We sell toys and hobby electronics, and our customers ask for a small camera drone to fly at home with a phone. We have moulding and hand-assembly lines with free capacity, and can buy in what they don't suit.

We need a design for a palm-sized WiFi camera quadcopter with a fixed, forward-looking camera.

1. Volume: 100,000 a year.
2. Size: no more than 140 x 140 x 45 mm over everything that sticks out.
3. Mass: 28 g ready to fly.
4. Battery: the 3.7 V, 250 mAh lithium polymer cell that we already sell as a spare. It measures 26 x 20 x 7 mm, weighs 6.6 g, can give 25 times its capacity and has leads with a BT2.0 plug. It is charged outside the aircraft from our USB lead, so the user must be able to take it out without tools.
5. Flight: 0.12 hours (about 7 minutes) of hover on one charge, at about 7.5 W. At full throttle it must lift at least 1.5 times its own weight.
6. Control: by our 2.4 GHz handset at 30 m in the open. It must hold its height by itself when the stick is released.
7. Picture: 640 x 480 on the user's phone, at 20 frames a second or more, over the aircraft's own WiFi.
8. Knocks: when it flies level into a flat wall, or lands upside down on a flat floor, the blades must not touch. It must fly again after a 1 m fall onto a wooden floor.
9. Surroundings: dry rooms and calm, dry days, 5 to 35 °C. It needs no protection against water.
10. Cost: no more than 8 euros for the finished aircraft at our factory gate, with its share of the tooling, but without handset, charger and packing.

**Design reasoning**

**What 28 g and one small cell allow**

The cell takes 6.6 g. Four motors 7 mm across take 10.4 g, at 2.6 g each. That leaves 11 g for structure, propellers, electronics and camera, which is very little.

My estimate is 10.6 g of mouldings, 3.1 g of boards with camera, 7 g for the cell with its lead and 0.5 g of small parts. With the motors that makes 31.6 g, so I size the flight for 31.6 g and not for the target.

Each rotor then carries 7.9 g in hover. For structure I take 0.15 N of thrust at each rotor. The fall is the harder case: 0.0316 kg x 9.81 x 1 m = 0.31 J, which the arms and guards must absorb by bending.

**Four rotors, driven directly**

The motors stand on a 65 mm square. Diagonal pairs turn the same way, so their reaction torques cancel.

Brushless motors would last longer, but each needs a three-phase driver with six switches. A brushed coreless motor needs one MOSFET, and at 8 euros that decides it. A gear stage would add pieces and mass at each corner, so the propeller is pushed straight onto the 0.8 mm shaft.

The propeller is 46.8 mm across. The 140 mm limit would allow about 55 mm, but at equal thrust the torque grows with the diameter. I estimate 0.33 mN m in hover at 20,000 rpm, so 55 mm would need 0.33 x 55 / 46.8 = 0.39 mN m. The motor is rated at 0.40, which leaves almost no margin.

Full throttle needs about 0.6 mN m at 27,000 rpm. The motor has 1.44 ohm and gives 0.85 mN m per ampere, so blocked it gives 3.7 / 1.44 x 0.85 = 2.2 mN m. At 27,000 of its 40,000 rpm without load, about a third of that remains: 0.7 mN m, as long as the motor gets its 3.7 V. A sagging cell gives less, so the lift at full throttle has to be tested. The 0.6 mN m is above the continuous rating, so full throttle is for short climbs. The shaft runs in the motor's own two sintered bushes.

**Keeping blades off walls and floors**

A full ring round each propeller protects best, and it would fit. But a ring of 50 mm diameter and 1 x 3 mm section weighs 157 x 3 x 0.0009 = 0.42 g in polypropylene, or 1.7 g for four. We are already too heavy.

Instead, one finger runs outward from each motor, rises past the blade tip and ends in a shallow V-shaped bar. The bars reach 62.5 mm from the centre in both directions and the blade tips 55.9 mm, so a flat wall stays 6.6 mm away until the guards bend. The bars' tops stand at 39.9 mm, above the propeller hubs at 30.5 mm and the canopy at 32 mm, so the aircraft also rests on them upside down. But a chair leg or a finger can still reach a blade between two guards. That hazard is open: the buyer has to say whether rings must close the gap, at their extra mass.

**One frame that bends**

Floor, arms, motor pods, feet and guards are one moulding in polypropylene (PP). Separate arms would need joints and screws at the most heavily knocked places. PP bends far before it breaks, and it is lighter than ABS.

Each arm is a channel 3.6 mm wide and 3.4 mm deep, open underneath, and the motor's leads lie in it. Its weakest section is at a small window over the wire keeper, where two legs of about 0.8 x 3.4 mm remain. Thrust acts 12.5 mm away: 0.15 x 12.5 / (2 x 0.8 x 3.4² / 6) = 0.6 MPa. Flight hardly loads the arm; the fall is what it has to be tested for.

The mould needs no slides. Each latch eye is formed by a slot that runs down the wall, and each wire keeper through the window above it. The sprue enters the middle of the floor and is drilled out, leaving a 3 mm hole.

**Holding a motor without screws**

The 7 mm can is pressed between three ribs that measure 6.9 mm across and grip it over 11.8 mm. The ribs have no draft, while the bore between them has, so the grip is even and nothing is reamed. A ledge sets the height. The foot is hollow, 4.1 mm at its narrow end, so the motor's plug drops through it at assembly, and a pin can push out a worn motor. I estimate 19 MPa in the pod wall. PP creeps, so the grip must be tested after warm storage.

**Cell, camera and boards in layers**

The flight board, 27.5 x 35 mm, is screwed on top of the frame's floor. Below it hangs a belly cover in ABS, with a bay for the cell and a nose for the camera and its 24 x 15.4 mm video board. The cell slides in from behind and a sprung lip holds it. Its plug and socket are parked in a clip under the right flank, where they can be drawn down and parted by hand.

The video board makes about 0.4 W. As the aircraft is for dry use only, seven open slots under the board let air in, and it leaves through the canopy.

Height hold needs a barometer, and propeller wash would disturb it, so an arch of open-cell foam covers it. Each aerial is a 31 mm wire, a quarter wave at 2.4 GHz. The one for the handset's signal lies in the canopy's tail, which overhangs by 20 mm to hold it.

**Current and wiring**

Four motors at 0.9 A and the logic at 0.15 A draw about 3.8 A at full throttle. The cell can give 6.25 A, and a 5 A fuse protects the leads. The slide switch carries only the logic. With it off, pull-downs keep the MOSFETs off too. A shunt at each MOSFET lets the firmware stop the motors when one is blocked.

**What each piece is made by**

At 100,000 a year all five plastic pieces are injection moulded. Canopy and belly cover are ABS, with one slide each, for the canopy's eyes and for the lens hole. The propellers are PA6, in two hands. Three foam pads are die cut. The two boards are FR4, with their parts reflow soldered. Motors, cell, camera, connectors and seven 1.4 mm screws are bought.

**Order of assembly and service**

Motors go into the frame first, then the flight board with three screws, then the motor plugs from above. The belly cover comes up from below with video board and camera already in it, on four screws. The harness is plugged in, the canopy's barbs snap into six loops on the frame, and propellers and cell come last. A fingernail springs the loops off again. Laying eight motor leads in the arms is hand work.

**Check against the brief**

1. Volume: the processes suit it, but the hand-laid leads are the likely bottleneck. At 8 x 100,000 = 800,000 a year, the work has to be timed against the free capacity.
2. Size: met, 125 x 125 x 39.9 mm over the guards against 140 x 140 x 45 mm.
3. Mass: missed, at an estimated 31.6 g against 28 g. The target leaves 28 - 10.4 - 3.1 - 7 - 0.5 = 7 g for the mouldings, a third less than they weigh, and I know no cheap way there. Question to the buyer: is 31.6 g acceptable?
4. Battery: the 20 x 7 mm cell has a bay of 20.5 x 7.5 mm, and is meant to come out without tools. That isn't shown yet. The size of the BT2.0 socket's housing is an estimate, so the clip's fit must be checked before the mould is cut, and so must the cell's swelling against the 0.5 mm.
5. Flight: to be tested. Hover takes about 2 A, or 7.4 W. 250 mAh / 2 A gives 7.5 minutes against 7.2, with hardly any reserve. Four rotors at about 14 g lift 56 g, 1.8 times the weight.
6. Control: range and height hold are to be tested.
7. Picture: to be tested; the chip should send 25 frames a second. Its pins must be checked against the data sheet, and the board routed to match, before boards are ordered.
8. Knocks: to be tested, both the bumps and the fall. At rest the blades clear a wall by 6.6 mm and the hubs clear the floor by 9.4 mm, but the guards are thin, and a fast knock may bend them by more. Webs about 0.8 mm wide beside the front latches carry the nose, and the camera housing clears the ground by only 3.4 mm. In a fall onto the feet the motors stand right over them, so the arms have to stop the other 21.2 g. Within 3.4 mm that takes 0.0212 x 9.81 x 1 / 0.0034 = 61 N, or 15 N an arm. At the keeper's window that makes 15 x 12.5 / 3.1 = 60 MPa, about twice what PP bears, so the housing will strike. Arms, housing, webs and guards must be worked out for such blows, and thickened where needed, before the moulds are cut.
9. Surroundings: to be tested at both temperatures.
10. Cost: not costed; parts, labour and tooling share must be added up against the 8 euros before tooling is ordered. Brushed motors, a frame mould without slides and press-fitted motors serve it.

There is no stop button on the aircraft. The firmware cuts the motors on an overturn or a lost signal.

design.py (build123d, millimetres) builds the pieces and their assembly, and ends with product, the parts list, where each made piece names the folder of its shop programs. Its other words: bodies: what moves as one, the first standing still; joins: how the copies of a body hold; joints: a tree, each at 0 in the pose drawn; holds_by: the pair that keeps a setting, or hand, or load; stops: copies that meet at the end of a range; cables: drawn only; order: each copy with the way it comes from, and how far; show: about six seconds of the product at work; yearly: how many are made in a year; spec: the ratings, loads, sizes and flows of such a product; drives: what moves each axis; tools: tool points with their payload; balances: it walks, flies, swims or balances. Part 1 of 2:

FILE: design.py
"""Palm-sized WiFi camera quadcopter. The nose points to -x, the left side to -y, the feet stand on z = 0."""
import functools
import math

from build123d import *


DRAFT = math.tan(math.radians(1))
SIDES = (1, -1)
ON_BASE = (Align.CENTER, Align.CENTER, Align.MIN)

# ---- Rotors
MOTOR_PITCH = 65
MOTOR_RADIUS = MOTOR_PITCH / math.sqrt(2)
ROTORS = {  # bearing of the arm, hand of the propeller, angle of its blades
    "front left": (225, "A", 133), "rear left": (315, "B", 47), "rear right": (45, "A", 141), "front right": (135, "B", 49)}

# ---- Motor, 0716 coreless, from the underside of its end cap
MOTOR_D, MOTOR_L, MOTOR_Z = 7, 16.5, 5.9
SHAFT_D, SHAFT_TOP = 0.8, 22.1
CAN_WALL, CAP_D, CAP_FLANGE, CAP_H = 0.35, 6.7, 0.5, 2.4
SLEEVE_D, SLEEVE_PROUD = 2.2, 0.6
CAN_BLEND, CAN_VENT_D, CAN_VENT_R = 0.4, 0.8, 2.3
CAN_BOSS_D, CAN_BOSS_H = 3.6, 0.3
BUSH_L, BRUSH_ROOM_D, THRUST_Z, BRUSH = 1.5, 4.4, 0.8, (0.1, 3, 0.6)
MAGNET_D, MAGNET_Z = 4.8, (4.8, 15)
COIL_D, COIL_WALL, COIL_Z = 6, 0.4, (3, 14.8)
COMMUTATOR_D = 1.4

# ---- Propeller, from the underside of its hub
PROP_Z, HUB_D, HUB_H, BLADE_Z = 23.7, 3.3, 6.8, 4.3
HUB_EYE, HUB_EYE_DEPTH, HUB_BLEND = 1.1, 1.5, 0.5
HUB_STEP = 1.8  # over this width the mould's parting steps down to the gate under the hub
HUB_BORE, HUB_GRIP = SHAFT_D + 0.2, SHAFT_D - 0.05  # three flats in the bore are crushed by the shaft
HUB_BORE_DEPTH = MOTOR_Z + SHAFT_TOP - PROP_Z  # its floor stops on the shaft's tip, clear of the motor's bush
BLADE = [  # radius, chord in plan, pitch angle, thickness
    (1, 2.2, 40, 1), (3.5, 3.6, 33, 0.9), (7, 5.4, 25, 0.8), (11.5, 6.4, 19, 0.75), (16, 6, 15, 0.7),
    (19.5, 4.8, 13, 0.7), (22, 3.2, 12, 0.65), (23, 2, 12, 0.65), (23.4, 0.9, 12, 0.6)]
BLADE_EDGE = 0.45  # land at the leading and trailing edge

# ---- Body: half of the outline that frame and canopy share, and the raked seam between them
PLAN = [(-29.2, 3.9), (-13.9, 21), (8.8, 22.3), (20.7, 12.3)]
PLAN_Z = 16
RIM_Z, RIM_RAKE, RIM_KNEE = 17.5, 0.135, 8.8
TAIL_ROOT = PLAN[-1][0]

# ---- Frame
BAND = 1
BAND_FOOT = [(-31, 10.4), (-14, 12.4), (6.2, 15), (6.3, 14.4), (8.8, 13.9), (13.5, 11.6), (17.7, 11.6), (19.5, 15.1), (23, 15.1)]
MOUTH_CHAMFER = 0.4  # leads the cell into its bay
FLOOR_TOP, FLOOR = 15.9, 0.8
FLOOR_WINDOWS = [(-21.4, 0, 6.6, 10.4), (-13.6, 0, 5, 11), (-3.6, 0, 9, 16), (10.2, 0, 6.2, 16)]  # x, y, length, width
WINDOW_CORNER = 0.8
SPRUE_AT, SPRUE_HOLE = (4, 0), 3  # where the sprue is cut out
FRAME_PARTING = 10.2
# Arm, pod and guard: u runs outward from the motor's axis
POD_D, POD_TOP, POD_KNEE = 9.1, 20.7, 5.2
POD_BORE, POD_DRAFT = MOTOR_D + 0.05, 0.5  # at the ledge, and its draft in degrees
SEAT_D, CRUSH_RIB_W, CRUSH_LEAD_IN = MOTOR_D - 0.1, 0.5, 2.5  # over three ribs without draft, which the can crushes along their length
HOOP_U, HOOP_Z = -4.25, 9.6  # from here up to the arm's top the pod is a closed ring, and the leads run outside it
FOOT_D, FOOT_SHIFT, FOOT_CHAMFER = 5.6, -0.8, 0.25
FOOT_BORE = 4.1  # passes a motor plug, 3.3 across corners
LEDGE = 0.5
RIB_W, RIB_U, RIB_FOOT, SLIT_W = 3.4, -4.9, 4.4, 1.4
ARM_W, ARM_Z, ARM_END = 3.6, (11.7, 15.1), -25
ROOT_W, ROOT_TOP, ROOT_U = 4.2, 16.3, -17.5
CHANNEL_W, ARM_ROOF = 1.8, 0.8
KEEPER_U, KEEPER_WINDOW = -11.1, (2.7, 1.4)
KEEPER_L, KEEPER_W, KEEPER_H, KEEPER_CHAMFER = 1.6, 1.3, 0.7, 0.3
PAD_U, PAD_D, PAD_H = -14.7, 2.7, 0.3
LEAD_WINDOW = (3.6, 3.2)  # passes a motor plug
FLOOR_RIB, ARM_RIB, FLOOR_RIB_Z = 0.9, 1.5, 12  # under the floor: they carry each arm past its window to a screw boss
ARM_RIB_L, CROSS_RIB_X, BAY_RIB_Y = (14, 8), -10.4, 12
VENT_W = 7.5
BAR_Z, BAR_H, BAR_CHAMFER, BAR_BLEND = 38.5, 1.4, 0.25, 0.8
GUARD_WEB = [  # u, lower edge, widest line, upper edge, thickness
    (4, 7, FRAME_PARTING, 12.4, 1), (10.2, 8.3, 10.4, 12.7, 1), (13.5, 9, 12.6, 14.8, 1), (30.6, 22.4, 24.3, 25.5, 1),
    (32.2, 23.6, 26.4, 28.3, 1), (34.5, 28, 31, 32.2, 1), (34.8, 28.6, 38, BAR_Z, 1), (36.8, 32.7, 38, BAR_Z, 1)]
GUARD_FLANGE = [(3.9, 7.2, FRAME_PARTING, 12.6, 1.7), (10.2, 10, 10.4, 12.9, 1.7), (30.5, 23.9, 24.23, 25.6, 1.2)]
GUSSET_U, GUSSET_TOP, GUSSET_W = 7.7, 20.1, 1.1
PIP_U, PIP_TOP, PIP_D, PIP_H = 16.4, 17.5, 1.1, 1.8
BAR = [(34.8, 1), (31.1, 9.3), (32.5, 9.9), (37, 0.3)]

# ---- Latches: side of the outline, distance along it from its front end, height of the loop above the seam
LATCHES = [(0, 8.4, 1.8), (1, 16.2, 2.6), (3, 3.6, 1.8)]
LOOP_W, LOOP_T, LOOP_SLOT, LOOP_EYE = 4.6, 0.8, 2, 1
BARB, LATCH_PLAY = 0.4, 0.1  # a fingernail springs each loop off its square barb
BARB_TOP = LOOP_EYE - 0.15  # with room under the loop's bar, so that it snaps in with the seam shut
LATCH_RELIEF = (1, 12)  # a slot in the floor, so that the front loops can spring

# ---- Canopy
WALL = 0.9
DECK_Y = (4, 23)
DECK = [  # panels from nose to tail: (x, z) of their start, middle and end at the spine, then at the outer edge
    ([(-31, 13.8), (-25, 17.8), (-19.4, 20.7)], [(-31, 6.4), (-26, 9.8), (-21.5, 12.3)]),
    ([(-19.2, 20.85), (-13.4, 22.8), (-7.6, 24)], [(-19.2, 15.2), (-17.3, 16.15), (-15.3, 16.9)]),
    ([(-5.8, 23.9), (-3.6, 24.12), (-1.5, 24.2)], [(-13.7, 16.4), (-9.2, 16.95), (-4.7, 17.35)]),
    ([(-0.9, 24.25), (10, 22.8), (22, 20.2)], [(-3.4, 19.9), (8, 20.4), (22, 19.2)])]
SPINE_FOOT = 12
SPINE = [  # x, half width at the foot and at the shoulder, height of shoulder and crown
    (-28, 6.2, 5.1, 27.2, 28.7), (6, 7.7, 4.5, 28.2, 30.4), (37.8, 6.3, 3.1, 29.3, 32)]
SPINE_NOSE = [(-27.3, 11), (-27, 22.5), (-18, 31.5)]
RIDGE = [  # x, z and half width of the crest, then of the base
    (6, 30.8, 3.1, 6, 27.4, 4.3), (-22.6, 29.7, 3.5, -21.2, 26.3, 4.75),
    (-29.1, 22.4, 3.35, -25.8, 21.2, 5.2), (-29.27, 12, 3.95, -26, 12, 6.1)]
TAIL_EDGE = [(TAIL_ROOT + 0.1, 20.4), (25.5, 25.1), (38.2, 28), (42, 28.9)]
RIDGE_BLEND, NOSE_BLEND, DECK_BLEND = 0.5, 0.4, 0.3
EYE = [(0.6, 20.4), (3, 21.8), (1.6, 19.7)]
AERIAL_SLOT = (1.4, 27.5)  # width and top, in the wall under the tail

# ---- Cell, 702026 pouch
CELL, CELL_BLEND = (26, 20, 7), 1.5
CELL_X, CELL_Z, CELL_LEAD_Z = 5.45, 7.6, 10.3
CELL_PAD, PAD_CORNER = (14, 5, 1.5), 0.8  # squeezed by a third

# ---- Belly cover
BELLY_PARTING = 9.6  # underside of the pan that holds the video board
BAY_Z, BAY_HALF, BAY_X = CELL_Z - WALL, 10.25, (-8.6, 20.5)  # 0.5 over the cell both ways
EAR_T, RIB_PLAY = 1.1, 0.2
PAN_INSET, PAN_HALF = 1.2, 13.3
BAY_WINDOW_X, BAY_WINDOW = -1.5, (10, 13, 2)  # a thumb pushes the cell out here
TONGUE, TONGUE_SLOT, LIP_H, LIP_X = (14, 9), 1.2, 1, 18.5
VIDEO_PEGS, VIDEO_PEG_D, VIDEO_PEG_HOLE, REST_D = [(-21.9, 5.8 * s) for s in SIDES], 1, 1.2, 2
CRADLE_RIB, CRADLE_TOP, CRADLE_PLAY, CRADLE_LEAD_IN = 0.9, 8.8, 0.05, 0.4  # six ribs centre the camera on the lens hole
AIR_SLOT_W = 1.4
AIR_SLOTS = [(-12.8, 0, 5), *((x, y * s, length) for x, y, length in ((-12.8, 2.4, 5), (-17.6, 6.3, 5.6), (-16.8, 8.9, 3.8)) for s in SIDES)]  # x, y, length
CHIN_HALF, CHIN_BLEND, SNOUT_CHAMFER = 5.2, 1.2, 0.5
CHIN = [(-23.6, 3.4), (-19, 3.4), (-15.5, 4.4), (-8.6, 4.5)]
SNOUT_X, SNOUT_R, SNOUT_Z = -27.3, 4.5, 8.4
LENS_Z, LENS_HOLE = 7.3, 2.4

# ---- Screws and bosses
SCREW_D, PILOT_D, CLEAR_D, BOSS_D = 1.4, 1.1, 1.6, 3
FRONT_BOSSES = [(-12.6, 9.4 * s) for s in SIDES]
REAR_BOSSES = [(8.6, 13.6 * s) for s in SIDES]
BOARD_BOSS, BOARD_BOSS_FOOT = (-6.3, -14.6), 12.4
BOARD_PEG, PEG_D = (15.8, 6.4), 1.4
SHORT_SCREW, LONG_SCREW, HEAD_D, HEAD_H, RECESS = 4, 6, 2.7, 1.16, (1.5, 0.35, 1.4)

# ---- Boards and what is soldered to them
BOARD_T, FLIGHT_Z, VIDEO_Z = 0.8, 16.3, 11
FLIGHT_PLAN = [(-9.2, 15.5), (-7.2, 17.5), (7.7, 17.5), (16, 9.2), (18.3, 9.2)]
VIDEO_PLAN = [(-25.4, 4.4), (-18.6, 12), (-10, 12)]
FLIGHT_SCREWS = [*REAR_BOSSES, BOARD_BOSS]
MOTOR_SOCKETS = {  # x, y, and the bearing that the mouth faces
    "front left": (-5.6, -8.2, 180), "rear left": (7.4, -7.4, 315), "rear right": (7.4, 7.4, 45), "front right": (-5.6, 8.2, 180)}
HARNESS_SOCKET, VIDEO_SOCKET = (-5.6, 0, 180), (-22.3, 0, 0)
PIGTAIL_PADS, PIGTAIL_HOLE = [(1.6, 11.8), (3.6, 11.8)], 0.9  # plus, minus
PIGTAIL_WINDOW = (2.6, 11.8, 6.4, 4.4)  # passes the battery's socket on its pigtail
SWITCH_AT, SWITCH, SWITCH_WINDOW = (0.6, -14.8), (6.7, 2.8, 2.6), (9, 6)
SWITCH_TAB, SWITCH_TAB_PITCH = (1, 0.6, 0.15), 2.2  # four tabs of its case are soldered down, and take the finger's push
KNOB, KNOB_PROUD, SWITCH_TRAVEL, SLIDER_L, SLIDER_Z = 1.3, 2.6, 1.5, 3.4, 0.6
FLEX_SOCKET_X, FLEX_SOCKET = -14.6, (3.2, 7.2, 1)
BAROMETER_AT, BAROMETER, BAROMETER_FOAM = (1.6, 15), (2.5, 2, 0.95), (5.5, 3, 4)
FOAM_ARCH = [(s * x / 2, z) for s in SIDES for x, z in ((BAROMETER[0], BAROMETER[2]), (BAROMETER[0], 0), (BAROMETER_FOAM[0], 0), BAROMETER_FOAM[:2])[::s]]
HARNESS_TOP = 25  # a slack bow under the spine
RADIO_AERIAL, WIFI_AERIAL, WIRE_HOLE = (17, 0), (-19.3, 6.3), 0.6  # the WiFi aerial's joint lies over an air slot
AERIAL_WINDOW = (2.4, 2.4)  # in the floor, under the radio aerial's joint
MOTOR_LEAD_D, BATTERY_LEAD_D = 0.6, 0.9  # 28 and 24 AWG, thin-walled
# JST SH and BT2.0 connectors: pitch, width beyond the pins, height, depth, depth of the pocket, mouth ahead of the pads' origin, plug's head
SH = (1, 3, 2.9, 4.25, 3, 2.575, 2)
BT = (2, 3.6, 3.6, 6, 3.8, 0, 4.5)  # pitch and pins are the series'; the housing's sizes are estimates
SH_UPRIGHT_Y = 0.45
# Molex Pico-EZmate, mated from above: width, length and height of header and plug; the plug's are estimates
EZ_PITCH, EZ_HEADER, EZ_PLUG, EZ_MOUTH = 1.2, (4.2, 4.5, 1.55), (3, 3.8, 1.25), 2.52
EZ_SEAT = Pos(0, 0.4 - EZ_MOUTH, EZ_HEADER[2] - EZ_PLUG[2])
# The battery's socket hangs on a pigtail, and is parked on edge in a clip under the floor: x of its mouth, and y
BATTERY_PARK = (1.5, 17.2)
CLIP_L, CLIP_T, CLIP_BARB = 3, 0.75, 0.35

# ---- Camera module
CAMERA, BARREL_D, BARREL_L, LENS_D = (2.6, 6, 6), 4.4, 3.5, 1.8
FLEX_W, FLEX_T = 6, 0.2  # with the stiffener at each end
FLEX_FILM, FLEX_BEND, FLEX_TOP = 0.1, 0.6, VIDEO_Z - 0.1  # between the stiffeners: thickness, inner radius and top of its bow
CAMERA_PAD = (3, 6, 1)  # squeezed by a third
CAMERA_FRONT = CHIN[0][0] + WALL + 0.4
CAMERA_BACK = CAMERA_FRONT + CAMERA[0] + FLEX_T
FLEX_Z = VIDEO_Z - FLEX_SOCKET[2] / 2


def rim(x):
    """Height of the seam between frame and canopy."""
    return RIM_Z + RIM_RAKE * min(x, RIM_KNEE)


def both_sides(half):
    """A whole outline from its half at +y."""
    return [*half, *((a, -b) for a, b in reversed(half))]


def across(profile, half_width=40):
    """An (x, z) profile, extruded to both sides."""
    with BuildPart() as body:
        with BuildSketch(Plane.XZ):
            Polygon(*profile, align=None)
        extrude(amount=half_width, both=True)
    return body.part


def under(line, half_width=40):
    """All that lies below an (x, z) line."""
    return across([(line[0][0], -20), (line[-1][0], -20), *reversed(line)], half_width)


def seam(drop=0):
    return [(x, rim(x) - drop) for x in (-45, RIM_KNEE, 55)]


def ruled(*sections):
    """A solid through polygons, straight from each to the next."""
    faces = [Face(Wire.make_polygon(s)) for s in (sections[0], sections[-1])]
    for near, far in zip(sections, sections[1:]):
        for k in range(len(near)):
            a, b, c, d = map(Vector, (near[k - 1], near[k], far[k], far[k - 1]))
            flat = abs((b - a).cross(c - a).normalized().dot(d - a)) < 1e-8
            faces.append(Face(Wire.make_polygon([a, b, c, d])) if flat else Face.make_surface_from_curves(Edge.make_line(a, b), Edge.make_line(d, c)))
    return Solid(Shell(faces)).fix()


def block(x0, x1, width, z0, z1, lean=DRAFT, y=0):
    """A block with draft: it has its sizes at z0 and narrows toward z1."""
    def ring(z, d):
        return [(x0 + d, y - width / 2 + d, z), (x1 - d, y - width / 2 + d, z), (x1 - d, y + width / 2 - d, z), (x0 + d, y + width / 2 - d, z)]
    return ruled(ring(z0, 0), ring(z1, lean * abs(z1 - z0)))


def turned(*rings):
    """A round body through rings (z, diameter)."""
    with BuildPart() as body:
        with BuildSketch(Plane.XZ):
            Polygon((0, rings[0][0]), *((d / 2, z) for z, d in rings), (0, rings[-1][0]), align=None)
        revolve(axis=Axis.Z)
    return body.part


def tube(outer, inner, z0, z1):
    with BuildPart() as body:
        with BuildSketch(Plane.XY.offset(z0)):
            Circle(outer / 2)
            Circle(inner / 2, mode=Mode.SUBTRACT)
        extrude(amount=z1 - z0)
    return body.part


def foot_cone(d0, z1, d1):
    """A long cone that is d0 across on the floor, nearer to the body, and d1 across on the motor's axis at z1."""
    lean = math.degrees(math.atan2(-FOOT_SHIFT, z1))
    return Pos(FOOT_SHIFT, 0, 0) * Rot(0, lean, 0) * turned(*((z, d0 + (d1 - d0) * z / z1) for z in (-2, 26)))


def drafted(half, *steps):
    """A body on a symmetric outline, which at each (z, inset) is set in by so much."""
    corners = [Vector(p) for p in both_sides(half)]
    ways = [(b - a).normalized() for a, b in zip(corners, corners[1:] + corners[:1])]
    inward = [Vector(w.Y, -w.X) for w in ways]
    mitres = [(inward[k - 1] + n) / (1 + inward[k - 1].dot(n)) for k, n in enumerate(inward)]
    return ruled(*([p + m * inset + Vector(0, 0, z) for p, m in zip(corners, mitres)] for z, inset in steps))


def hull(inset=0, z0=0, z1=35, lean=DRAFT):
    """The body's outline, set in and leaning inward toward the top."""
    return drafted(PLAN, *((z, inset + lean * (z - PLAN_Z)) for z in (z0, z1)))


def latch_places():
    """Each latch's place on the seam, with +x pointing out of the wall, and its loop's height."""
    corners, places = both_sides(PLAN), []
    for side, along, height in LATCHES:
        a, b = Vector(corners[side]), Vector(corners[side + 1])
        way = (b - a).normalized()
        at = a + way * along
        bearing = math.degrees(math.atan2(way.X, -way.Y))
        lean = Pos(-DRAFT * (rim(at.X) - PLAN_Z), 0, 0)
        places += [(Location((at.X, at.Y * s, rim(at.X)), (0, 0, bearing * s)) * lean, height) for s in SIDES]
    return places


def arm_place(bearing):
    """Origin on the floor under the motor's axis, +x outward along the arm."""
    return Rot(0, 0, bearing) * Pos(MOTOR_RADIUS, 0, 0)


def wall_u(bearing):
    """Where an arm's centre line meets the body's outline."""
    (x0, y0), (x1, y1) = PLAN[2:] if math.cos(math.radians(bearing)) > 0 else PLAN[:2]
    return abs(x0 * y1 - x1 * y0) / (abs(x1 - x0) + abs(y1 - y0)) * math.sqrt(2) - MOTOR_RADIUS


def on_wall(bearing):
    return arm_place(bearing) * Pos(wall_u(bearing), 0, 0)


ARM_PLACES = [arm_place(bearing) for bearing, _, _ in ROTORS.values()]
FRONT_ARMS, REAR_ARMS = ([row[0] for name, row in ROTORS.items() if name.startswith(end)] for end in ("front", "rear"))


# ================================================================ Frame
def guard_loft(rows):
    """A blade through upright sections that are thickest on the parting line."""
    sections = []
    for u, low, wide, high, thick in rows:
        half = [(thick / 2 - DRAFT * (wide - low), low), (thick / 2, wide), (thick / 2 - DRAFT * (high - wide), high)]
        sections.append([(u, v, z) for v, z in half] + [(u, -v, z) for v, z in reversed(half)])
    return ruled(*sections)


def pod_bore():
    """The motor's seat with its lead-in, crush ribs and ledge, the hollow foot, and the slit above the arm."""
    mouth_d = POD_BORE + 2 * math.tan(math.radians(POD_DRAFT)) * (POD_TOP - MOTOR_Z)
    with BuildPart() as ribs:
        with PolarLocations(0, 3):
            add(block(2, POD_D / 2, CRUSH_RIB_W, MOTOR_Z, POD_TOP, DRAFT / 2))
        add(turned((MOTOR_Z, SEAT_D), (POD_TOP - CRUSH_LEAD_IN, SEAT_D), (POD_TOP, mouth_d + 0.3)), mode=Mode.SUBTRACT)
    with BuildPart() as bore:
        add(turned((MOTOR_Z, POD_BORE), (POD_TOP - 0.3, mouth_d), (POD_TOP, mouth_d + 0.2), (POD_TOP + 1, mouth_d + 0.2)))
        add(ribs.part, mode=Mode.SUBTRACT)
        add(foot_cone(FOOT_BORE, MOTOR_Z, SEAT_D - 2 * LEDGE) & block(-5, 5, 10, 0, MOTOR_Z))
        add(block(-7, -2, SLIT_W, ARM_Z[1], POD_TOP + 1, -DRAFT))
    return bore.part


def lead_channel():
    """The leads' way: out through the side of the foot, up between the pod's ribs and along the underside of the arm."""
    with BuildPart() as way:
        for end, top in ((-1.5, HOOP_Z), (HOOP_U, ARM_Z[1] - ARM_ROOF), (ROOT_U - ARM_ROOF, ROOT_TOP - ARM_ROOF)):
            add(block(ARM_END - 1, end, CHANNEL_W + 0.2, 0, top, DRAFT / 2))
    return way.part


def keeper():
    """A finger across half of the channel, with a lead-in under its tip."""
    root, low, high = CHANNEL_W / 2 + 0.3, ARM_Z[0], ARM_Z[0] + KEEPER_H
    tip = root - KEEPER_W
    section = [(root, low), (root, high), (tip, high), (tip, low + KEEPER_CHAMFER), (tip + KEEPER_CHAMFER, low)]
    return ruled(*([(KEEPER_U + s * KEEPER_L / 2, v, z) for v, z in section] for s in SIDES))


def bar_blend():
    """The blend between a guard's stem and its bar."""
    half = GUARD_WEB[-1][4] / 2 - 0.05
    with BuildPart() as blend:
        with BuildSketch(Plane.YZ.offset(BAR[0][0] + 0.1)):
            with Locations((0, BAR_Z)):
                Rectangle(2 * (half + 0.8 * BAR_BLEND), BAR_BLEND, align=(Align.CENTER, Align.MAX))
            with Locations(*[(s * (half + BAR_BLEND), BAR_Z - BAR_BLEND - 0.1) for s in SIDES]):
                Circle(BAR_BLEND, mode=Mode.SUBTRACT)
        extrude(amount=GUARD_WEB[-1][0] - BAR[0][0] - 0.3, dir=(1, 0, 0))
    return blend.part


def keeper_window():
    length, width = KEEPER_WINDOW
    return block(KEEPER_U - length / 2, KEEPER_U + length / 2, width, ARM_Z[0] + KEEPER_H, ROOT_TOP, -DRAFT, (CHANNEL_W - width) / 2 + 0.1)


def arm_beam():
    """The arm with its taller root; it is drawn down to the parting."""
    with BuildPart() as beam:
        add(block(ARM_END, -3, ARM_W + 0.1, FRAME_PARTING, ARM_Z[1]))
        root = block(ARM_END, ROOT_U + 2, ROOT_W + 0.1, FRAME_PARTING, ROOT_TOP)
        add(root & under([(ARM_END - 1, ROOT_TOP + 1), (ROOT_U - 1, ROOT_TOP + 1), (ROOT_U + 1.5, ROOT_TOP - 1.5), (ROOT_U + 1.6, FRAME_PARTING - 1)]))
    return beam.part


def arm():
    """One arm with its pod, foot and guard."""
    with BuildPart() as limb:
        add(arm_beam())
        split(bisect_by=Plane.XY.offset(ARM_Z[0]))
        # Pod and foot
        add(turned((0, POD_D - DRAFT * 20), (FRAME_PARTING, POD_D), (POD_TOP, POD_D - DRAFT * 12)) & foot_cone(FOOT_D, POD_KNEE, POD_D - 0.2))
        add(Pos(FOOT_SHIFT, 0) * tube(POD_D, 2, 0, 1) - Pos(FOOT_SHIFT, 0) * turned((0, FOOT_D - 2 * FOOT_CHAMFER), (1, FOOT_D + 2)), mode=Mode.SUBTRACT)
        add(block(RIB_U, -2.5, RIB_W, ARM_Z[0] + 1, RIB_FOOT))
        add(block(RIB_U + 0.2, -2.5, RIB_W - 0.1, ARM_Z[1] - 1, POD_TOP))
        add(across([(RIB_U - 1.3, ARM_Z[1] - 0.2), (RIB_U + 1, ARM_Z[1] - 0.2), (RIB_U + 1, ARM_Z[1] + 2.8)], RIB_W / 2 - 0.2))
        with Locations((PAD_U, 0, ARM_Z[1])):
            Cone(PAD_D / 2, PAD_D / 2 - PAD_H, PAD_H, align=ON_BASE)
        # Guard: web, flange, gusset, ejector pip and the bar at its tip
        add(guard_loft(GUARD_WEB))
        add(guard_loft(GUARD_FLANGE))
        gusset = block(4, GUSSET_U + 1, GUSSET_W, GUARD_WEB[0][3], GUSSET_TOP)
        add(gusset & under([(3, GUSSET_TOP + 1), (POD_D / 2, GUSSET_TOP + 1), (GUSSET_U + 0.2, GUARD_WEB[0][3] - 0.2)]))
        with Locations((PIP_U, 0, PIP_TOP - PIP_H)):
            Cone(PIP_D / 2, PIP_D / 2 - 0.1, PIP_H, align=ON_BASE)
        add(drafted(BAR, (BAR_Z, 0), (BAR_Z + BAR_H - BAR_CHAMFER, 0.03), (BAR_Z + BAR_H, BAR_CHAMFER)))
        add(bar_blend())
        # Lead channel, with a keeper that holds the leads in under its window
        add(lead_channel(), mode=Mode.SUBTRACT)
        add(keeper())
        add(keeper_window(), mode=Mode.SUBTRACT)
        add(pod_bore(), mode=Mode.SUBTRACT)
    return limb.part


def floor_underside():
    knee = (FLOOR_TOP - RIM_Z) / RIM_RAKE
    return [(-45, rim(-45) - FLOOR), (knee, FLOOR_TOP - FLOOR), (55, FLOOR_TOP - FLOOR)]


def latch_slot():
    return block(-BAND - 0.1, 0.5, LOOP_SLOT + 0.2, -5, LOOP_EYE, DRAFT / 2)


def lead_inlet(bearing):
    length, width = LEAD_WINDOW
    through = arm_place(bearing) * lead_channel() & on_wall(bearing) * block(-3, 2, 6, 0, 20)
    return [through, on_wall(bearing) * block(-BAND - length, 0, width, 13, 17, 0) & hull(BAND + 0.1)]


def floor_ribs(play=0):
    """Two ribs run on from each arm: at the front to a cross rib, at the rear to the boss and to a rib along the cell's bay."""
    thick, foot = FLOOR_RIB + 2 * play, FLOOR_RIB_Z - play
    offset = (LEAD_WINDOW[1] + ARM_RIB) / 2 + 0.05
    front, rear = ([on_wall(bearing) * block(-length, 1, ARM_RIB + 2 * play, FLOOR_TOP, foot, y=s * offset) for bearing in arms for s in SIDES]
                   for arms, length in zip((FRONT_ARMS, REAR_ARMS), ARM_RIB_L))
    with BuildPart() as ribs:
        add(block(CROSS_RIB_X - thick / 2, CROSS_RIB_X + thick / 2, 60, FLOOR_TOP, foot))
        add(under([(x, z - play) for x, z in BAND_FOOT]), mode=Mode.SUBTRACT)
        add([rib & block(-40, CROSS_RIB_X, 60, 0, 20, 0) for rib in front])
        add([rib - block(0, 40, 2 * BAY_RIB_Y, 0, 20, 0) for rib in rear])
        add([block(REAR_BOSSES[0][0], TAIL_ROOT, thick, FLOOR_TOP, foot, y=s * BAY_RIB_Y) for s in SIDES])
        add(hull(BAND / 2) & under([(x, z + FLOOR / 2) for x, z in floor_underside()]), mode=Mode.INTERSECT)
    return ribs.part


def mouth_chamfer():
    """The lead-in over the mouth of the cell's bay."""
    z, x = FLOOR_TOP - FLOOR, TAIL_ROOT - MOUTH_CHAMFER
    return across([(x - 1, z - 1), (x + 1, z - 1), (x + 1, z + 1)], BAY_HALF + WALL)


def along_clip(half, length):
    """A (y, z) profile, given by its half, along the parked battery socket; its ends have draft."""
    x, y = BATTERY_PARK
    outline = [*half, *((-v, z) for v, z in reversed(half))]
    return ruled(*([(x - BT[3] / 2 + s * (length / 2 - DRAFT * (FLOOR_TOP - z)), y + v, z) for v, z in outline] for s in SIDES))


def clip_room():
    """The room between the clip's fingers; it runs up through the floor, so that the mould can form their barbs."""
    half, low = BT[2] / 2, FLOOR_TOP - FLOOR - BT[0] - BT[1]
    return along_clip([(half + 0.1, FLOOR_TOP + 0.2), (half, low), (half - CLIP_BARB, low - CLIP_BARB)], CLIP_L + 0.4)


def battery_clip():
    """Two fingers under the floor; their barbs slope both ways, so that the socket goes in and comes out by hand."""
    half, low = BT[2] / 2, FLOOR_TOP - FLOOR - BT[0] - BT[1]
    tip = low - CLIP_BARB - 0.8
    fingers = along_clip([(half + CLIP_T + 0.2, FLOOR_TOP - FLOOR / 2), (half + CLIP_T, tip)], CLIP_L)
    return fingers - along_clip([(half - CLIP_BARB, low), (half - CLIP_BARB, tip + 0.6), (half + 0.1, tip)], CLIP_L + 1)


@functools.cache
def make_frame():
    """The X frame: a ribbed floor in an eight-sided band, four arms, six latch loops, and the bosses for boards and belly cover."""
    with BuildPart() as frame:
        add(hull() & under(seam()))
        add(under(BAND_FOOT), mode=Mode.SUBTRACT)
        add(hull(BAND) & under(floor_underside()), mode=Mode.SUBTRACT)
        add(hull(BAND, FLOOR_TOP, lean=-DRAFT), mode=Mode.SUBTRACT)
        add(mouth_chamfer(), mode=Mode.SUBTRACT)
        # The band is cut down over each rear arm, as a vent and for the tail light
        add([on_wall(bearing) * block(-3, 2, VENT_W, ROOT_TOP, 22, -0.1) for bearing in REAR_ARMS], mode=Mode.SUBTRACT)
        # Latch loops, each over a slot that runs down the band; the side slots are backed by a wall
        add([place * block(-LOOP_T, 0.5, LOOP_W, -0.6, height) & hull() for place, height in latch_places()])
        backs = [place * block(-BAND - FLOOR, -BAND + 0.2, LOOP_W, -3.4, -0.4) for place, _ in latch_places()[2:4]]
        add([back - under(BAND_FOOT) for back in backs])
        add([place * latch_slot() for place, _ in latch_places()], mode=Mode.SUBTRACT)
        add([place * block(-BAND - LATCH_RELIEF[0], -BAND + 0.1, LATCH_RELIEF[1], -3, 1.5, 0) & hull(BAND - 0.02)
             for place, _ in latch_places()[:2]], mode=Mode.SUBTRACT)
        add(floor_ribs())
        add(battery_clip())
        add(clip_room(), mode=Mode.SUBTRACT)
        # Windows in the floor
        with BuildSketch(Plane.XY.offset(12)):
            for x, y, length, width in [*FLOOR_WINDOWS, PIGTAIL_WINDOW, (*SWITCH_AT, *SWITCH_WINDOW), (*RADIO_AERIAL, *AERIAL_WINDOW)]:
                with Locations((x, y)):
                    RectangleRounded(length, width, WINDOW_CORNER)
            with Locations(SPRUE_AT):
                Circle(SPRUE_HOLE / 2)
        extrude(amount=5, mode=Mode.SUBTRACT)
        # Bosses with their pilot holes, and the peg that clocks the flight board
        bosses = [(at, VIDEO_Z + BOARD_T, rim(at[0]) - FLOOR / 2) for at in FRONT_BOSSES]
        bosses += [(at, BELLY_PARTING, FLIGHT_Z) for at in REAR_BOSSES] + [(BOARD_BOSS, BOARD_BOSS_FOOT, FLIGHT_Z)]
        for at, low, high in bosses:
            with Locations(at):
                add(turned((low, BOSS_D - 0.1), (FLOOR_TOP - FLOOR, BOSS_D + 0.1), (high, BOSS_D + 0.05)))
                add(turned((low, PILOT_D + 0.4), (low + 0.3, PILOT_D + 0.05), (FLOOR_TOP - FLOOR, PILOT_D - 0.05), (FLIGHT_Z - 0.3, PILOT_D), (FLIGHT_Z, PILOT_D + 0.4)),
                    mode=Mode.SUBTRACT)
        with Locations(BOARD_PEG):
            add(turned((FLOOR_TOP - FLOOR, BOSS_D), (FLIGHT_Z, BOSS_D - 0.1)))
            add(turned((FLIGHT_Z, PEG_D), (FLIGHT_Z + 1, PEG_D), (FLIGHT_Z + 1.3, PEG_D - 0.5)))
        # Arms; their channels run on through the band, to windows that lead up to the flight board
        add([place * arm() - hull(BAND - 0.1) for place in ARM_PLACES])
        add([way for bearing in FRONT_ARMS + REAR_ARMS for way in lead_inlet(bearing)], mode=Mode.SUBTRACT)
    return frame.part


# ================================================================ Canopy
def deck(wall):
    """The stepped wing on the +y side: nose panel, brow over the arm, cheek, and the raised rear panel."""
    sections = []
    for k, y in enumerate(DECK_Y):
        fall = (DECK[1][k][2], DECK[2][k][0])  # behind the brow the deck steps down, and its inner skin lies straight below it
        panels = [[Vector(x, y, z - 1.1 * wall) if (x, z) in fall else
                   Vector(x + wall * (x > DECK[0][0][0][0]), y, z - 1.1 * wall + 0.1 * wall * max(-x / 7, 0)) for x, z in panel[k]] for panel in DECK]
        edges = []
        for panel, after in zip(panels, panels[1:] + [None]):
            edges.append(Edge.make_three_point_arc(*panel))
            if after and after[0] != panel[2]:
                edges.append(Edge.make_line(panel[2], after[0]))
        first, last = panels[0][0], panels[-1][2]
        base = [last, Vector(last.X, y, 2), Vector(first.X, y, 2), first]
        sections.append(Wire(edges + [Edge.make_line(a, b) for a, b in zip(base, base[1:])]))
    with BuildPart() as wing:
        add(Solid.make_loft(sections, ruled=True) & hull(wall))
        if not wall:
            fillet([e for e in wing.edges() if min(v.Z for v in e.vertices()) > 10 and e.center().Y > DECK_Y[0] + 0.1], DECK_BLEND)
    return wing.part


def spine(wall):
    """Steep flanks under a round crown, from the sloping nose to the domed tail."""
    sections = []
    for x, foot, half, shoulder, crown in SPINE:
        foot, half, shoulder, crown = foot - wall * 1.03, half - wall * 0.95, shoulder - wall * 0.35, crown - wall
        corners = [(x, -half, shoulder), (x, -foot, SPINE_FOOT), (x, foot, SPINE_FOOT), (x, half, shoulder)]
        flanks = [Edge.make_line(a, b) for a, b in zip(corners, corners[1:])]
        arch = Edge.make_three_point_arc(corners[3], (x, 0, crown), corners[0])
        sections.append(Wire([*flanks, arch.trim(0, 0.5), arch.trim(0.5, 1)]))
    with BuildPart() as body:
        add(Solid.make_loft(sections, ruled=True))
        end = split(Face(sections[-1]), Plane.XZ, mode=Mode.PRIVATE).face()
        revolve(end, Axis((SPINE[-1][0], 0, 0), (0, 0, 1)), 180)
        nose = [(x + wall, z - 0.4 * wall) for x, z in SPINE_NOSE]
        add(across([*nose, (-35, nose[-1][1]), (-35, nose[0][1])]), mode=Mode.SUBTRACT)
        if not wall:
            fillet([e for e in body.edges() if e.center().X < SPINE_NOSE[-1][0] and e.center().Z > SPINE_FOOT + 1], NOSE_BLEND)
    return body.part


def ridge(wall):
    """The flat-topped ridge that runs over the front of the spine, down the brow and the face."""
    inward = [(-1, -1), (0.4, -1), (1, -0.4), (1, 0)]
    sections = []
    for (x, z, half, base_x, base_z, base_half), (dx, dz) in zip(RIDGE, inward):
        crest = [(x + dx * wall, s * (half - 0.75 * wall), z + dz * wall) for s in SIDES]
        base = [(base_x + dx * wall, s * (base_half - 0.75 * wall), base_z + dz * wall) for s in SIDES]
        sections.append(crest + base[::-1])
    with BuildPart() as body:
        add(ruled(*sections))
        if not wall:
            crests = [Vector(p) for section in sections for p in section[:2]]
            fillet([e for e in body.edges() if e.center().Z > SPINE_FOOT + 1 and any(Vector(v) in crests for v in e.vertices())], RIDGE_BLEND)
    return body.part


@functools.cache
def canopy_body(wall=0):
    """The canopy's solid form, or with a wall the room inside it."""
    with BuildPart() as body:
        add(deck(wall))
        mirror(about=Plane.XZ)
        add(spine(wall))
        add(ridge(wall))
    return body.part


def canopy_edge():
    """The canopy's lower edge from the side: the seam, then up under the tail."""
    return [*seam()[:2], (TAIL_ROOT + 0.05, rim(TAIL_ROOT)), *TAIL_EDGE, (55, TAIL_EDGE[-1][1])]


@functools.cache
def canopy_room():
    """The room under the canopy, less the backs of the latch recesses and the wall under the tail."""
    with BuildPart() as room:
        add(canopy_body(WALL))
        for place, _ in latch_places():
            add(place * block(-LOOP_T - LATCH_PLAY - WALL, 0.5, LOOP_W + 2 * WALL + 0.4, -1, 6, -DRAFT), mode=Mode.SUBTRACT)
        wall = block(TAIL_ROOT - WALL, TAIL_ROOT - 0.1, 20, rim(TAIL_ROOT) - 1, 33, -DRAFT / 2)
        add(wall - block(TAIL_ROOT - 3, TAIL_ROOT + 3, AERIAL_SLOT[0] + 0.2, 15, AERIAL_SLOT[1]), mode=Mode.SUBTRACT)
    return room.part


def barb():
    """A barb with its lead-in underneath."""
    face, tip, top = -LOOP_T - LATCH_PLAY, -LOOP_T + BARB, BARB_TOP
    return across([(face - 0.3, 0.15), (face, 0.15), (tip, top - 0.2), (tip, top), (face - 0.3, top)], LOOP_SLOT / 2 - 0.15)


def arm_notch(bearing):
    return on_wall(bearing) * block(-3, 1, ROOT_W + 0.5, 13, ROOT_TOP + 0.1)


def eyes():
    with BuildPart() as holes:
        with BuildSketch(Plane.YZ.offset(PLAN[0][0] - 1)):
            Polygon(*EYE, align=None)
            mirror(about=Plane.YZ)
        extrude(amount=2.6, dir=(1, 0, 0))
    return holes.part


@functools.cache
def make_canopy():
    """The blue shell: stepped wings, a spine with a ridge, two eyes, and a tail that is open underneath."""
    with BuildPart() as canopy:
        add(canopy_body())
        add(under(canopy_edge()), mode=Mode.SUBTRACT)
        add(canopy_room(), mode=Mode.SUBTRACT)
        # A recess with a barb for each latch loop, and a notch over each front arm
        add([place * block(-LOOP_T - LATCH_PLAY, 1, LOOP_W + 0.3, -1, 6, -DRAFT) for place, _ in latch_places()], mode=Mode.SUBTRACT)
        add([place * barb() for place, _ in latch_places()])
        add([arm_notch(bearing) for bearing in FRONT_ARMS], mode=Mode.SUBTRACT)
        add(eyes(), mode=Mode.SUBTRACT)
    return canopy.part


# ================================================================ Belly cover
def chin(wall):
    """The camera housing: a half-round snout ahead of a keel that runs back to the cell's bay."""
    top, half = BELLY_PARTING + 2 * wall, CHIN_HALF - wall
    keel = [(CHIN[0][0] + wall, CHIN[0][1] + wall), *((x, z + wall) for x, z in CHIN[1:-1]), (CHIN[-1][0] - wall, CHIN[-1][1] + wall)]
    with BuildPart() as body:
        add(block(keel[0][0], keel[-1][0], 2 * half, top, 2))
        add(under([(-30, keel[0][1]), *keel[1:], (0, keel[-1][1])]), mode=Mode.SUBTRACT)
        fillet([e for e in body.edges() if abs(e.center().Y) > 3 and max(v.Z for v in e.vertices()) < 6.5], CHIN_BLEND - wall)
        radius = SNOUT_R - wall
        with BuildSketch(Plane.YZ.offset(SNOUT_X + wall)):
            with BuildLine():
                ThreePointArc((-radius, SNOUT_Z), (0, SNOUT_Z - radius), (radius, SNOUT_Z))
                Polyline((radius, SNOUT_Z), (radius + 0.05, top), (-radius - 0.05, top), (-radius, SNOUT_Z))
            make_face()
        extrude(amount=keel[0][0] - SNOUT_X - wall + 0.5, dir=(1, 0, 0))
        if not wall:
            chamfer([e for e in body.faces().sort_by(Axis.X)[0].edges() if e.center().Z < top - 0.1], SNOUT_CHAMFER)
    return body.part


def pan(wall, z0, z1, lean):
    """The shallow pan under the nose."""
    inside = hull(PAN_INSET + wall + lean * (PLAN_Z - z0) - DRAFT * (PLAN_Z - z0), z0, z1, lean)
    return inside & block(-40, BAY_X[0] - wall, 2 * (PAN_HALF - wall), z0, z1, lean)


def lens_hole():
    return Pos(SNOUT_X, 0, LENS_Z) * Rot(0, 90, 0) * turned((-0.5, LENS_HOLE + 1.2), (0.4, LENS_HOLE), (WALL + 0.2, LENS_HOLE - 0.05))


def cradle_rib(reach):
    """An upright rib whose face, at x = 0, bears on the camera; it has a lead-in at its top, and runs on to x = reach."""
    foot = CHIN[0][1] + WALL - 0.1
    ramp = under([(-1, CRADLE_TOP - 2 * (CRADLE_LEAD_IN + 1)), (CRADLE_LEAD_IN + 0.5, CRADLE_TOP + 1), (reach + 1, CRADLE_TOP + 1)])
    return block(0, reach, CRADLE_RIB, foot, CRADLE_TOP, DRAFT / 2) & ramp


def cradle():
    """Ribs beside, before and behind the camera's housing."""
    side, wall = CAMERA[1] / 2 + CRADLE_PLAY, CHIN_HALF - WALL / 2
    beside = [Pos(CAMERA_FRONT + CAMERA[0] / 2, s * side) * Rot(0, 0, 90 * s) * cradle_rib(wall - side) for s in SIDES]
    before = [Pos(CAMERA_FRONT - CRADLE_PLAY, s * side) * Rot(0, 0, 180) * cradle_rib(WALL + 0.2) for s in SIDES]
    behind = [Pos(CAMERA_BACK + CRADLE_PLAY, s * (side - 1)) * cradle_rib(2 * WALL) for s in SIDES]
    return beside + before + behind


@functools.cache
def make_belly_cover():
    """Camera housing, pan for the video board and bay for the cell, in one moulding."""
    top, half, floor = FLOOR_TOP - FLOOR, BAY_HALF + WALL + 0.1, BAY_Z + WALL
    with BuildPart() as belly:
        add(pan(0, BELLY_PARTING, top, DRAFT) & under(floor_underside()))
        add(chin(0))
        for end in (top, BAY_Z):
            add(block(BAY_X[0] - WALL - 0.1, BAY_X[1], 2 * half, BELLY_PARTING, end, DRAFT / 2))
        # Ears for the rear screws
        with BuildSketch(Plane.XY.offset(BELLY_PARTING)):
            with Locations((REAR_BOSSES[0][0], 0)):
                SlotCenterToCenter(2 * REAR_BOSSES[0][1], BOSS_D + 0.4, rotation=90)
        extrude(amount=-EAR_T)
        add(pan(WALL + 0.1, BELLY_PARTING + WALL, top + 1, -DRAFT / 2), mode=Mode.SUBTRACT)
        add(chin(WALL), mode=Mode.SUBTRACT)
        add(floor_ribs(RIB_PLAY).solids().sort_by(Axis.X)[0], mode=Mode.SUBTRACT)  # notches for the frame's front ribs
        add(block(BAY_X[0], BAY_X[1] + 1, 2 * BAY_HALF, floor, top + 1, -DRAFT / 2), mode=Mode.SUBTRACT)
        with BuildSketch(Plane.XY.offset(floor)):  # lead-ins at the sides of the bay's mouth
            with Locations(*[(BAY_X[1], s * BAY_HALF) for s in SIDES]):
                RegularPolygon(MOUTH_CHAMFER, 4)
        extrude(amount=top + 1 - floor, taper=-0.5, mode=Mode.SUBTRACT)
        # A springy tongue in the bay's floor; its lip snaps up behind the cell
        length, width = TONGUE
        with BuildSketch(Plane.XY.offset(BAY_Z - 1)):
            with Locations(*[(BAY_X[1], s * (width + TONGUE_SLOT) / 2) for s in SIDES]):
                SlotOverall(2 * length, TONGUE_SLOT)
            with Locations((BAY_WINDOW_X, 0)):
                RectangleRounded(*BAY_WINDOW)
        extrude(amount=WALL + 1.1, mode=Mode.SUBTRACT)
        lip = [(LIP_X, floor - 0.2), (BAY_X[1] - 0.05, floor - 0.2), (BAY_X[1] - 0.05, floor), (LIP_X + 0.3, floor + LIP_H), (LIP_X, floor + LIP_H)]
        add(across(lip, width / 2 - 0.1))
        # Air slots under the video board; the warm air leaves by the floor's windows and the canopy's eyes and tail
        with BuildSketch():
            for x, y, length in AIR_SLOTS:
                with Locations((x, y)):
                    SlotOverall(length, AIR_SLOT_W)
        extrude(amount=VIDEO_Z, mode=Mode.SUBTRACT)
        # Pads and pegs for the video board, and the camera's cradle
        with Locations(*FRONT_BOSSES):
            add(turned((BELLY_PARTING + WALL - 0.1, BOSS_D + 0.2), (VIDEO_Z, BOSS_D)))
        with Locations(*VIDEO_PEGS):
            add(turned((BELLY_PARTING + WALL - 0.1, REST_D + 0.1), (VIDEO_Z, REST_D), (VIDEO_Z, VIDEO_PEG_D),
                       (VIDEO_Z + BOARD_T + 0.1, VIDEO_PEG_D), (VIDEO_Z + BOARD_T + 0.5, VIDEO_PEG_D - 0.5)))
        add(cradle())
        with Locations(*[(x, y, VIDEO_Z) for x, y in FRONT_BOSSES + REAR_BOSSES]):
            Hole(CLEAR_D / 2, VIDEO_Z - floor)
        add(lens_hole(), mode=Mode.SUBTRACT)
    return belly.part


# ================================================================ Propellers
def blade_section(radius, chord, pitch, thick, hand):
    """A flat-bottomed aerofoil with its leading edge raised; hand 1 turns anticlockwise from above."""
    rise, edge = chord / 2 * math.tan(math.radians(pitch)), BLADE_EDGE / 2
    nose, tail = Vector(radius, hand * chord / 2, BLADE_Z + rise), Vector(radius, -hand * chord / 2, BLADE_Z - rise)
    land = Vector(0, 0, edge)
    back = Vector(radius, 0, BLADE_Z - edge + thick / math.cos(math.radians(pitch)))
    corners = [nose + land, nose - land, tail - land, tail + land]
    return Wire([*(Edge.make_line(a, b) for a, b in zip(corners, corners[1:])), Edge.make_three_point_arc(corners[3], back, corners[0])])


def propeller(hand):
    with BuildPart() as prop:
        add(turned((0, HUB_D - 0.1), (BLADE_Z, HUB_D), (HUB_H, HUB_D - 0.1)))
        fillet(prop.edges().sort_by(Axis.Z)[-1], HUB_BLEND)
        add(turned((0, HUB_D + 0.1), (BLADE_Z, HUB_D)) & block(-HUB_STEP / 2, HUB_STEP / 2, 10, 0, BLADE_Z, 0))
        with PolarLocations(0, 2):
            add(Solid.make_loft([blade_section(*row, hand) for row in BLADE]))
        # A blind bore with three flats behind a lead-in, and the dimple in the hub's top
        with BuildSketch():
            Circle(HUB_BORE / 2)
            RegularPolygon(HUB_GRIP / 2, 3, major_radius=False, mode=Mode.INTERSECT)
        extrude(amount=HUB_BORE_DEPTH, mode=Mode.SUBTRACT)
        add(turned((0, HUB_BORE + 0.3), (0.5, HUB_GRIP - 0.1)), mode=Mode.SUBTRACT)
        add(turned((HUB_H - HUB_EYE_DEPTH, HUB_EYE - 0.1), (HUB_H, HUB_EYE)), mode=Mode.SUBTRACT)
    return prop.part


def make_propeller_a():
    """Turns clockwise from above."""
    return propeller(-1)


def make_propeller_b():
    """Turns anticlockwise from above."""
    with BuildPart() as prop:
        mirror(propeller(-1), about=Plane.XZ)
    return prop.part


# ================================================================ Boards and foam pads
def board(half, holes):
    with BuildPart() as plate:
        with BuildSketch():
            Polygon(*reversed(both_sides(half)), align=None)
            for at, d in holes:
                with Locations(at):
                    Circle(d / 2, mode=Mode.SUBTRACT)
        extrude(amount=BOARD_T)
    return plate.part


def make_flight_board():
    """Controller, gyro, barometer, radio and the four motor switches."""
    pins = [(at, PIGTAIL_HOLE) for at in PIGTAIL_PADS]
    return board(FLIGHT_PLAN, [*((at, CLEAR_D) for at in [*FLIGHT_SCREWS, BOARD_PEG]), *pins, (RADIO_AERIAL, WIRE_HOLE)])


def make_video_board():
    """WiFi video chip with its memory; two pegs locate it, and the belly cover's front screws clamp it."""
    return board(VIDEO_PLAN, [*((at, CLEAR_D) for at in FRONT_BOSSES), *((at, VIDEO_PEG_HOLE) for at in VIDEO_PEGS), (WIFI_AERIAL, WIRE_HOLE)])


def make_barometer_foam():
    """An open-cell arch that keeps draughts and light off the barometer; only its feet are glued, so the port stays open."""
    with BuildPart() as arch:
        with BuildSketch():
            Polygon(*FOAM_ARCH, align=None)
        extrude(amount=BAROMETER_FOAM[2])
    return arch.part


def foam_pad(length, width, thick):
    with BuildPart() as pad:
        with BuildSketch():
            RectangleRounded(length, width, PAD_CORNER)
        extrude(amount=thick)
    return pad.part


def make_cell_pad():
    """Pushes the cell back against the lip of its bay."""
    return foam_pad(*CELL_PAD)


def make_camera_pad():
    """Double-sided foam tape: it carries the camera on the video board, and then presses it into its cradle."""
    return foam_pad(*CAMERA_PAD)


# ================================================================ Bought: the motor
def make_motor_can():
    with BuildPart() as can:
        with Locations((0, 0, CAP_FLANGE)):
            Cylinder(MOTOR_D / 2, MOTOR_L - CAP_FLANGE, align=ON_BASE)
        fillet(can.edges().sort_by(Axis.Z)[-1], CAN_BLEND)
        with Locations((0, 0, MOTOR_L)):
            Cone(CAN_BOSS_D / 2, CAN_BOSS_D / 2 - CAN_BOSS_H, CAN_BOSS_H, align=ON_BASE)
        Cylinder(MOTOR_D / 2 - CAN_WALL, MOTOR_L - 0.5, align=ON_BASE, mode=Mode.SUBTRACT)
        Hole(SLEEVE_D / 2)
        with PolarLocations(CAN_VENT_R, 2, 45):
            Hole(CAN_VENT_D / 2)
    return can.part


def make_motor_bearing():
    """The sleeve that carries the magnet, with a sintered bush at each end."""
    low, high = MAGNET_Z[0] - 0.3, MOTOR_L + SLEEVE_PROUD
    with BuildPart() as sleeve:
        add(tube(SLEEVE_D, SHAFT_D + 0.04, low, high))
        with Locations((0, 0, low + BUSH_L)):
            Cylinder(SHAFT_D / 2 + 0.3, high - low - 2 * BUSH_L, align=ON_BASE, mode=Mode.SUBTRACT)
    return sleeve.part

def make_motor_magnet():
    with BuildPart() as magnet:
        add(tube(MAGNET_D, SLEEVE_D, *MAGNET_Z))
    return magnet.part


def make_motor_cap():
    """The end cap with two brushes and a thrust seat for the shaft."""
    with BuildPart() as cap:
        Cylinder(CAP_D / 2, CAP_FLANGE, align=ON_BASE)
        Cylinder(MOTOR_D / 2 - CAN_WALL, CAP_H, align=ON_BASE)
        with Locations((0, 0, CAP_H)):
            Hole(BRUSH_ROOM_D / 2, CAP_H - THRUST_Z)
        with PolarLocations(COMMUTATOR_D / 2 + 0.08, 2):
            with Locations((0, 1, 1.7)):
                Box(*BRUSH)
    return cap.part


def make_motor_shaft():
    with BuildPart() as shaft:
        with Locations((0, 0, THRUST_Z)):
            Cylinder(SHAFT_D / 2, SHAFT_TOP - THRUST_Z, align=ON_BASE)
        chamfer(shaft.edges().filter_by(GeomType.CIRCLE), 0.1)
    return shaft.part


def make_motor_coil():
    """The self-supporting winding on its carrier, with the commutator."""
    with BuildPart() as coil:
        add(tube(COIL_D, COIL_D - 2 * COIL_WALL, *COIL_Z))
        add(tube(COIL_D, SHAFT_D, COIL_Z[0], MAGNET_Z[0] - 0.4))
        add(tube(COMMUTATOR_D, SHAFT_D, THRUST_Z + 0.3, COIL_Z[0]))
    return coil.part


# ================================================================ Bought: connectors, barometer, switch, camera, cell and screws
def mouth(series, upright=False):
    """The plane of a socket's mouth; its normal points the way the plug comes from."""
    if upright:
        return Plane((0, SH_UPRIGHT_Y, series[3]))
    return Plane((0, -series[5], series[2] / 2), x_dir=(1, 0, 0), z_dir=(0, -1, 0))


def keyed_nose(series, pins, grip=0):
    """The section of a plug's nose, with the rib that lets it in one way only."""
    pitch, margin, height = series[:3]
    with BuildSketch() as nose:
        Rectangle((pins - 1) * pitch + margin - 1 + grip, height - 1.1 + grip)
        Rectangle(0.6, height / 2 - 0.3, align=(Align.CENTER, Align.MIN))
    return nose.sketch


def contact(series):
    return Circle(0.5) if series is BT else Rectangle(0.3, 0.3)


def socket(series, pins, upright=False):
    pitch, margin, height, depth, pocket = series[:5]
    face = mouth(series, upright)
    with BuildPart() as body:
        with BuildSketch(face):
            Rectangle((pins - 1) * pitch + margin, height)
        extrude(amount=-depth)
        extrude(face * keyed_nose(series, pins), -pocket, mode=Mode.SUBTRACT)
        with BuildSketch(face.offset(-pocket)):
            with GridLocations(pitch, 0, pins, 1):
                contact(series)
        extrude(amount=pocket * 0.7)
    return body.part


def plug(series, pins):
    """From the mouth of its socket; the nose is a friction fit."""
    pitch, margin, height, _, pocket, _, head = series
    with BuildPart() as body:
        Box((pins - 1) * pitch + margin - 1, height - 0.1, head, align=ON_BASE)
        extrude(keyed_nose(series, pins, 0.02), -(pocket - 0.05))
        with BuildSketch(Plane.XY.offset(-0.5)):
            with GridLocations(pitch, 0, pins, 1):
                contact(series)
        extrude(amount=-pocket, mode=Mode.SUBTRACT)
    return body.part


def flat_plug(grip=0):
    """A motor plug in plan, from the end where its leads leave; a rib at its nose keys it."""
    width, length, _ = EZ_PLUG
    with BuildSketch() as plan:
        with Locations((0, -grip / 2)):
            Rectangle(width + grip, length - 0.3 + grip, align=(Align.CENTER, Align.MIN))
        with Locations((EZ_PITCH / 2, 0)):
            Rectangle(0.6, length, align=(Align.CENTER, Align.MIN))
    return plan.sketch


def flat_contacts():
    with BuildPart() as blades:
        with Locations(*[(s * EZ_PITCH / 2, EZ_PLUG[1] - 1.4) for s in SIDES]):
            Box(0.2, 1, 0.8, align=ON_BASE)
    return blades.part


def make_motor_socket():
    with BuildPart() as body:
        with Locations((0, -EZ_MOUTH)):
            Box(*EZ_HEADER, align=(Align.CENTER, Align.MIN, Align.MIN))
        extrude(EZ_SEAT * flat_plug(), EZ_PLUG[2], mode=Mode.SUBTRACT)
        add(EZ_SEAT * flat_contacts())
        with Locations(*[EZ_SEAT * Pos(s * EZ_PITCH / 2, 0, EZ_PLUG[2]) for s in SIDES]):
            Box(MOTOR_LEAD_D + 0.1, 1, EZ_PLUG[2] + MOTOR_LEAD_D + 0.1, mode=Mode.SUBTRACT)
    return body.part


def make_motor_plug():
    with BuildPart() as body:
        extrude(flat_plug(0.02), EZ_PLUG[2])
        add(flat_contacts(), mode=Mode.SUBTRACT)
    return body.part


def make_harness_socket():
    return socket(SH, 4)


def make_video_socket():
    return socket(SH, 4, upright=True)


def make_harness_plug():
    return plug(SH, 4)


def make_battery_socket():
    return socket(BT, 2)


def make_battery_plug():
    """With grooves for finger and thumb."""
    with BuildPart() as body:
        add(plug(BT, 2))
        with Locations(*[(0, s * BT[2] / 2, z) for s in SIDES for z in (1.5, 2.5, 3.5)]):
            Box(BT[0] + BT[1], 0.6, 0.4, mode=Mode.SUBTRACT)
    return body.part


def make_barometer():
    with BuildPart() as sensor:
        Box(*BAROMETER, align=ON_BASE)
        with Locations((0.75, 0.5, BAROMETER[2])):
            Hole(0.15, 0.2)
    return sensor.part


def make_flex_socket():
    with BuildPart() as body:
        Box(*FLEX_SOCKET, align=ON_BASE)
        with Locations((-0.5, 0, FLEX_SOCKET[2] / 2)):
            Box(FLEX_SOCKET[0], FLEX_W, FLEX_T - 0.02, mode=Mode.SUBTRACT)
    return body.part


def make_switch_case():
    length, width, height = SWITCH
    with BuildPart() as case:
        Box(length, width, height, align=ON_BASE)
        with GridLocations(length, SWITCH_TAB_PITCH, 2, 2):
            Box(*SWITCH_TAB, align=ON_BASE)
        with Locations((0, 0, SLIDER_Z)):
            Box(SLIDER_L + 0.2 + SWITCH_TRAVEL, width - 0.7, height - 1, align=ON_BASE, mode=Mode.SUBTRACT)
            Box(KNOB + SWITCH_TRAVEL, KNOB + 0.1, height, align=ON_BASE, mode=Mode.SUBTRACT)
    return case.part


def make_switch_knob():
    _, width, height = SWITCH
    with BuildPart() as knob:
        with Locations((0, 0, SLIDER_Z)):
            Box(SLIDER_L, width - 0.8, height - 1.05, align=ON_BASE)
            Box(KNOB, KNOB, height + KNOB_PROUD - SLIDER_Z, align=ON_BASE)
    return knob.part


def make_camera():
    """Lens barrel and sensor housing, from the front of the housing on the lens axis."""
    with BuildPart() as camera:
        Box(*CAMERA, align=(Align.MIN, Align.CENTER, Align.CENTER))
        with BuildSketch(Plane.YZ):
            Circle(BARREL_D / 2)
        extrude(amount=-BARREL_L)
        chamfer(camera.faces().sort_by(Axis.X)[0].edges(), 0.5)
        add(make_camera_lens(), mode=Mode.SUBTRACT)
    return camera.part


def make_camera_lens():
    with BuildPart() as lens:
        with BuildSketch():
            with BuildLine():
                Polyline((-BARREL_L, LENS_D / 2), (1 - BARREL_L, LENS_D / 2), (1 - BARREL_L, 0), (-BARREL_L - 0.25, 0))
                TangentArc((-BARREL_L - 0.25, 0), (-BARREL_L, LENS_D / 2), tangent=(0, 1))
            make_face()
        revolve(axis=Axis.X)
    return lens.part


def make_camera_flex():
    """The flexible circuit that carries the sensor; it bows up under the video board, and down into its socket."""
    depth, _, height = CAMERA
    root, tail = Vector(depth, FLEX_TOP - FLEX_FILM - FLEX_BEND - LENS_Z), Vector(FLEX_SOCKET_X - FLEX_SOCKET[0] / 2 - 0.3 - CAMERA_FRONT, FLEX_Z - LENS_Z)
    with BuildPart() as flex:
        with BuildSketch(Plane.XZ):
            with BuildLine():
                bow = JernArc(root + Vector(FLEX_FILM / 2, 0), (0, 1), FLEX_BEND + FLEX_FILM / 2, -90)
                fall = TangentArc(bow @ 1, (bow @ 1 + tail) / 2, tangent=bow % 1)
                TangentArc(fall @ 1, tail, tangent=fall % 1)
            trace(line_width=FLEX_FILM)
            with Locations(root):
                Rectangle(FLEX_T, root.Y + height / 2, align=(Align.MIN, Align.MAX))
            with Locations(tail):
                Rectangle(FLEX_SOCKET[0] - 0.25, FLEX_T, align=(Align.MIN, Align.CENTER))
        extrude(amount=FLEX_W / 2, both=True)
    return flex.part


def make_cell():
    with BuildPart() as cell:
        Box(*CELL, align=ON_BASE)
        fillet(cell.edges().filter_by(Axis.X), CELL_BLEND)
    return cell.part


def screw(length):
    with BuildPart() as body:
        add(turned((-length, 0.3), (-length + 0.8 * SCREW_D, SCREW_D), (0, SCREW_D), (0, HEAD_D), (HEAD_H - 0.5, HEAD_D), (HEAD_H, HEAD_D - 0.8)))
        with Locations((0, 0, HEAD_H)):
            for angle in (0, 90):
                Box(*RECESS, rotation=(0, 0, angle), mode=Mode.SUBTRACT)
    return body.part
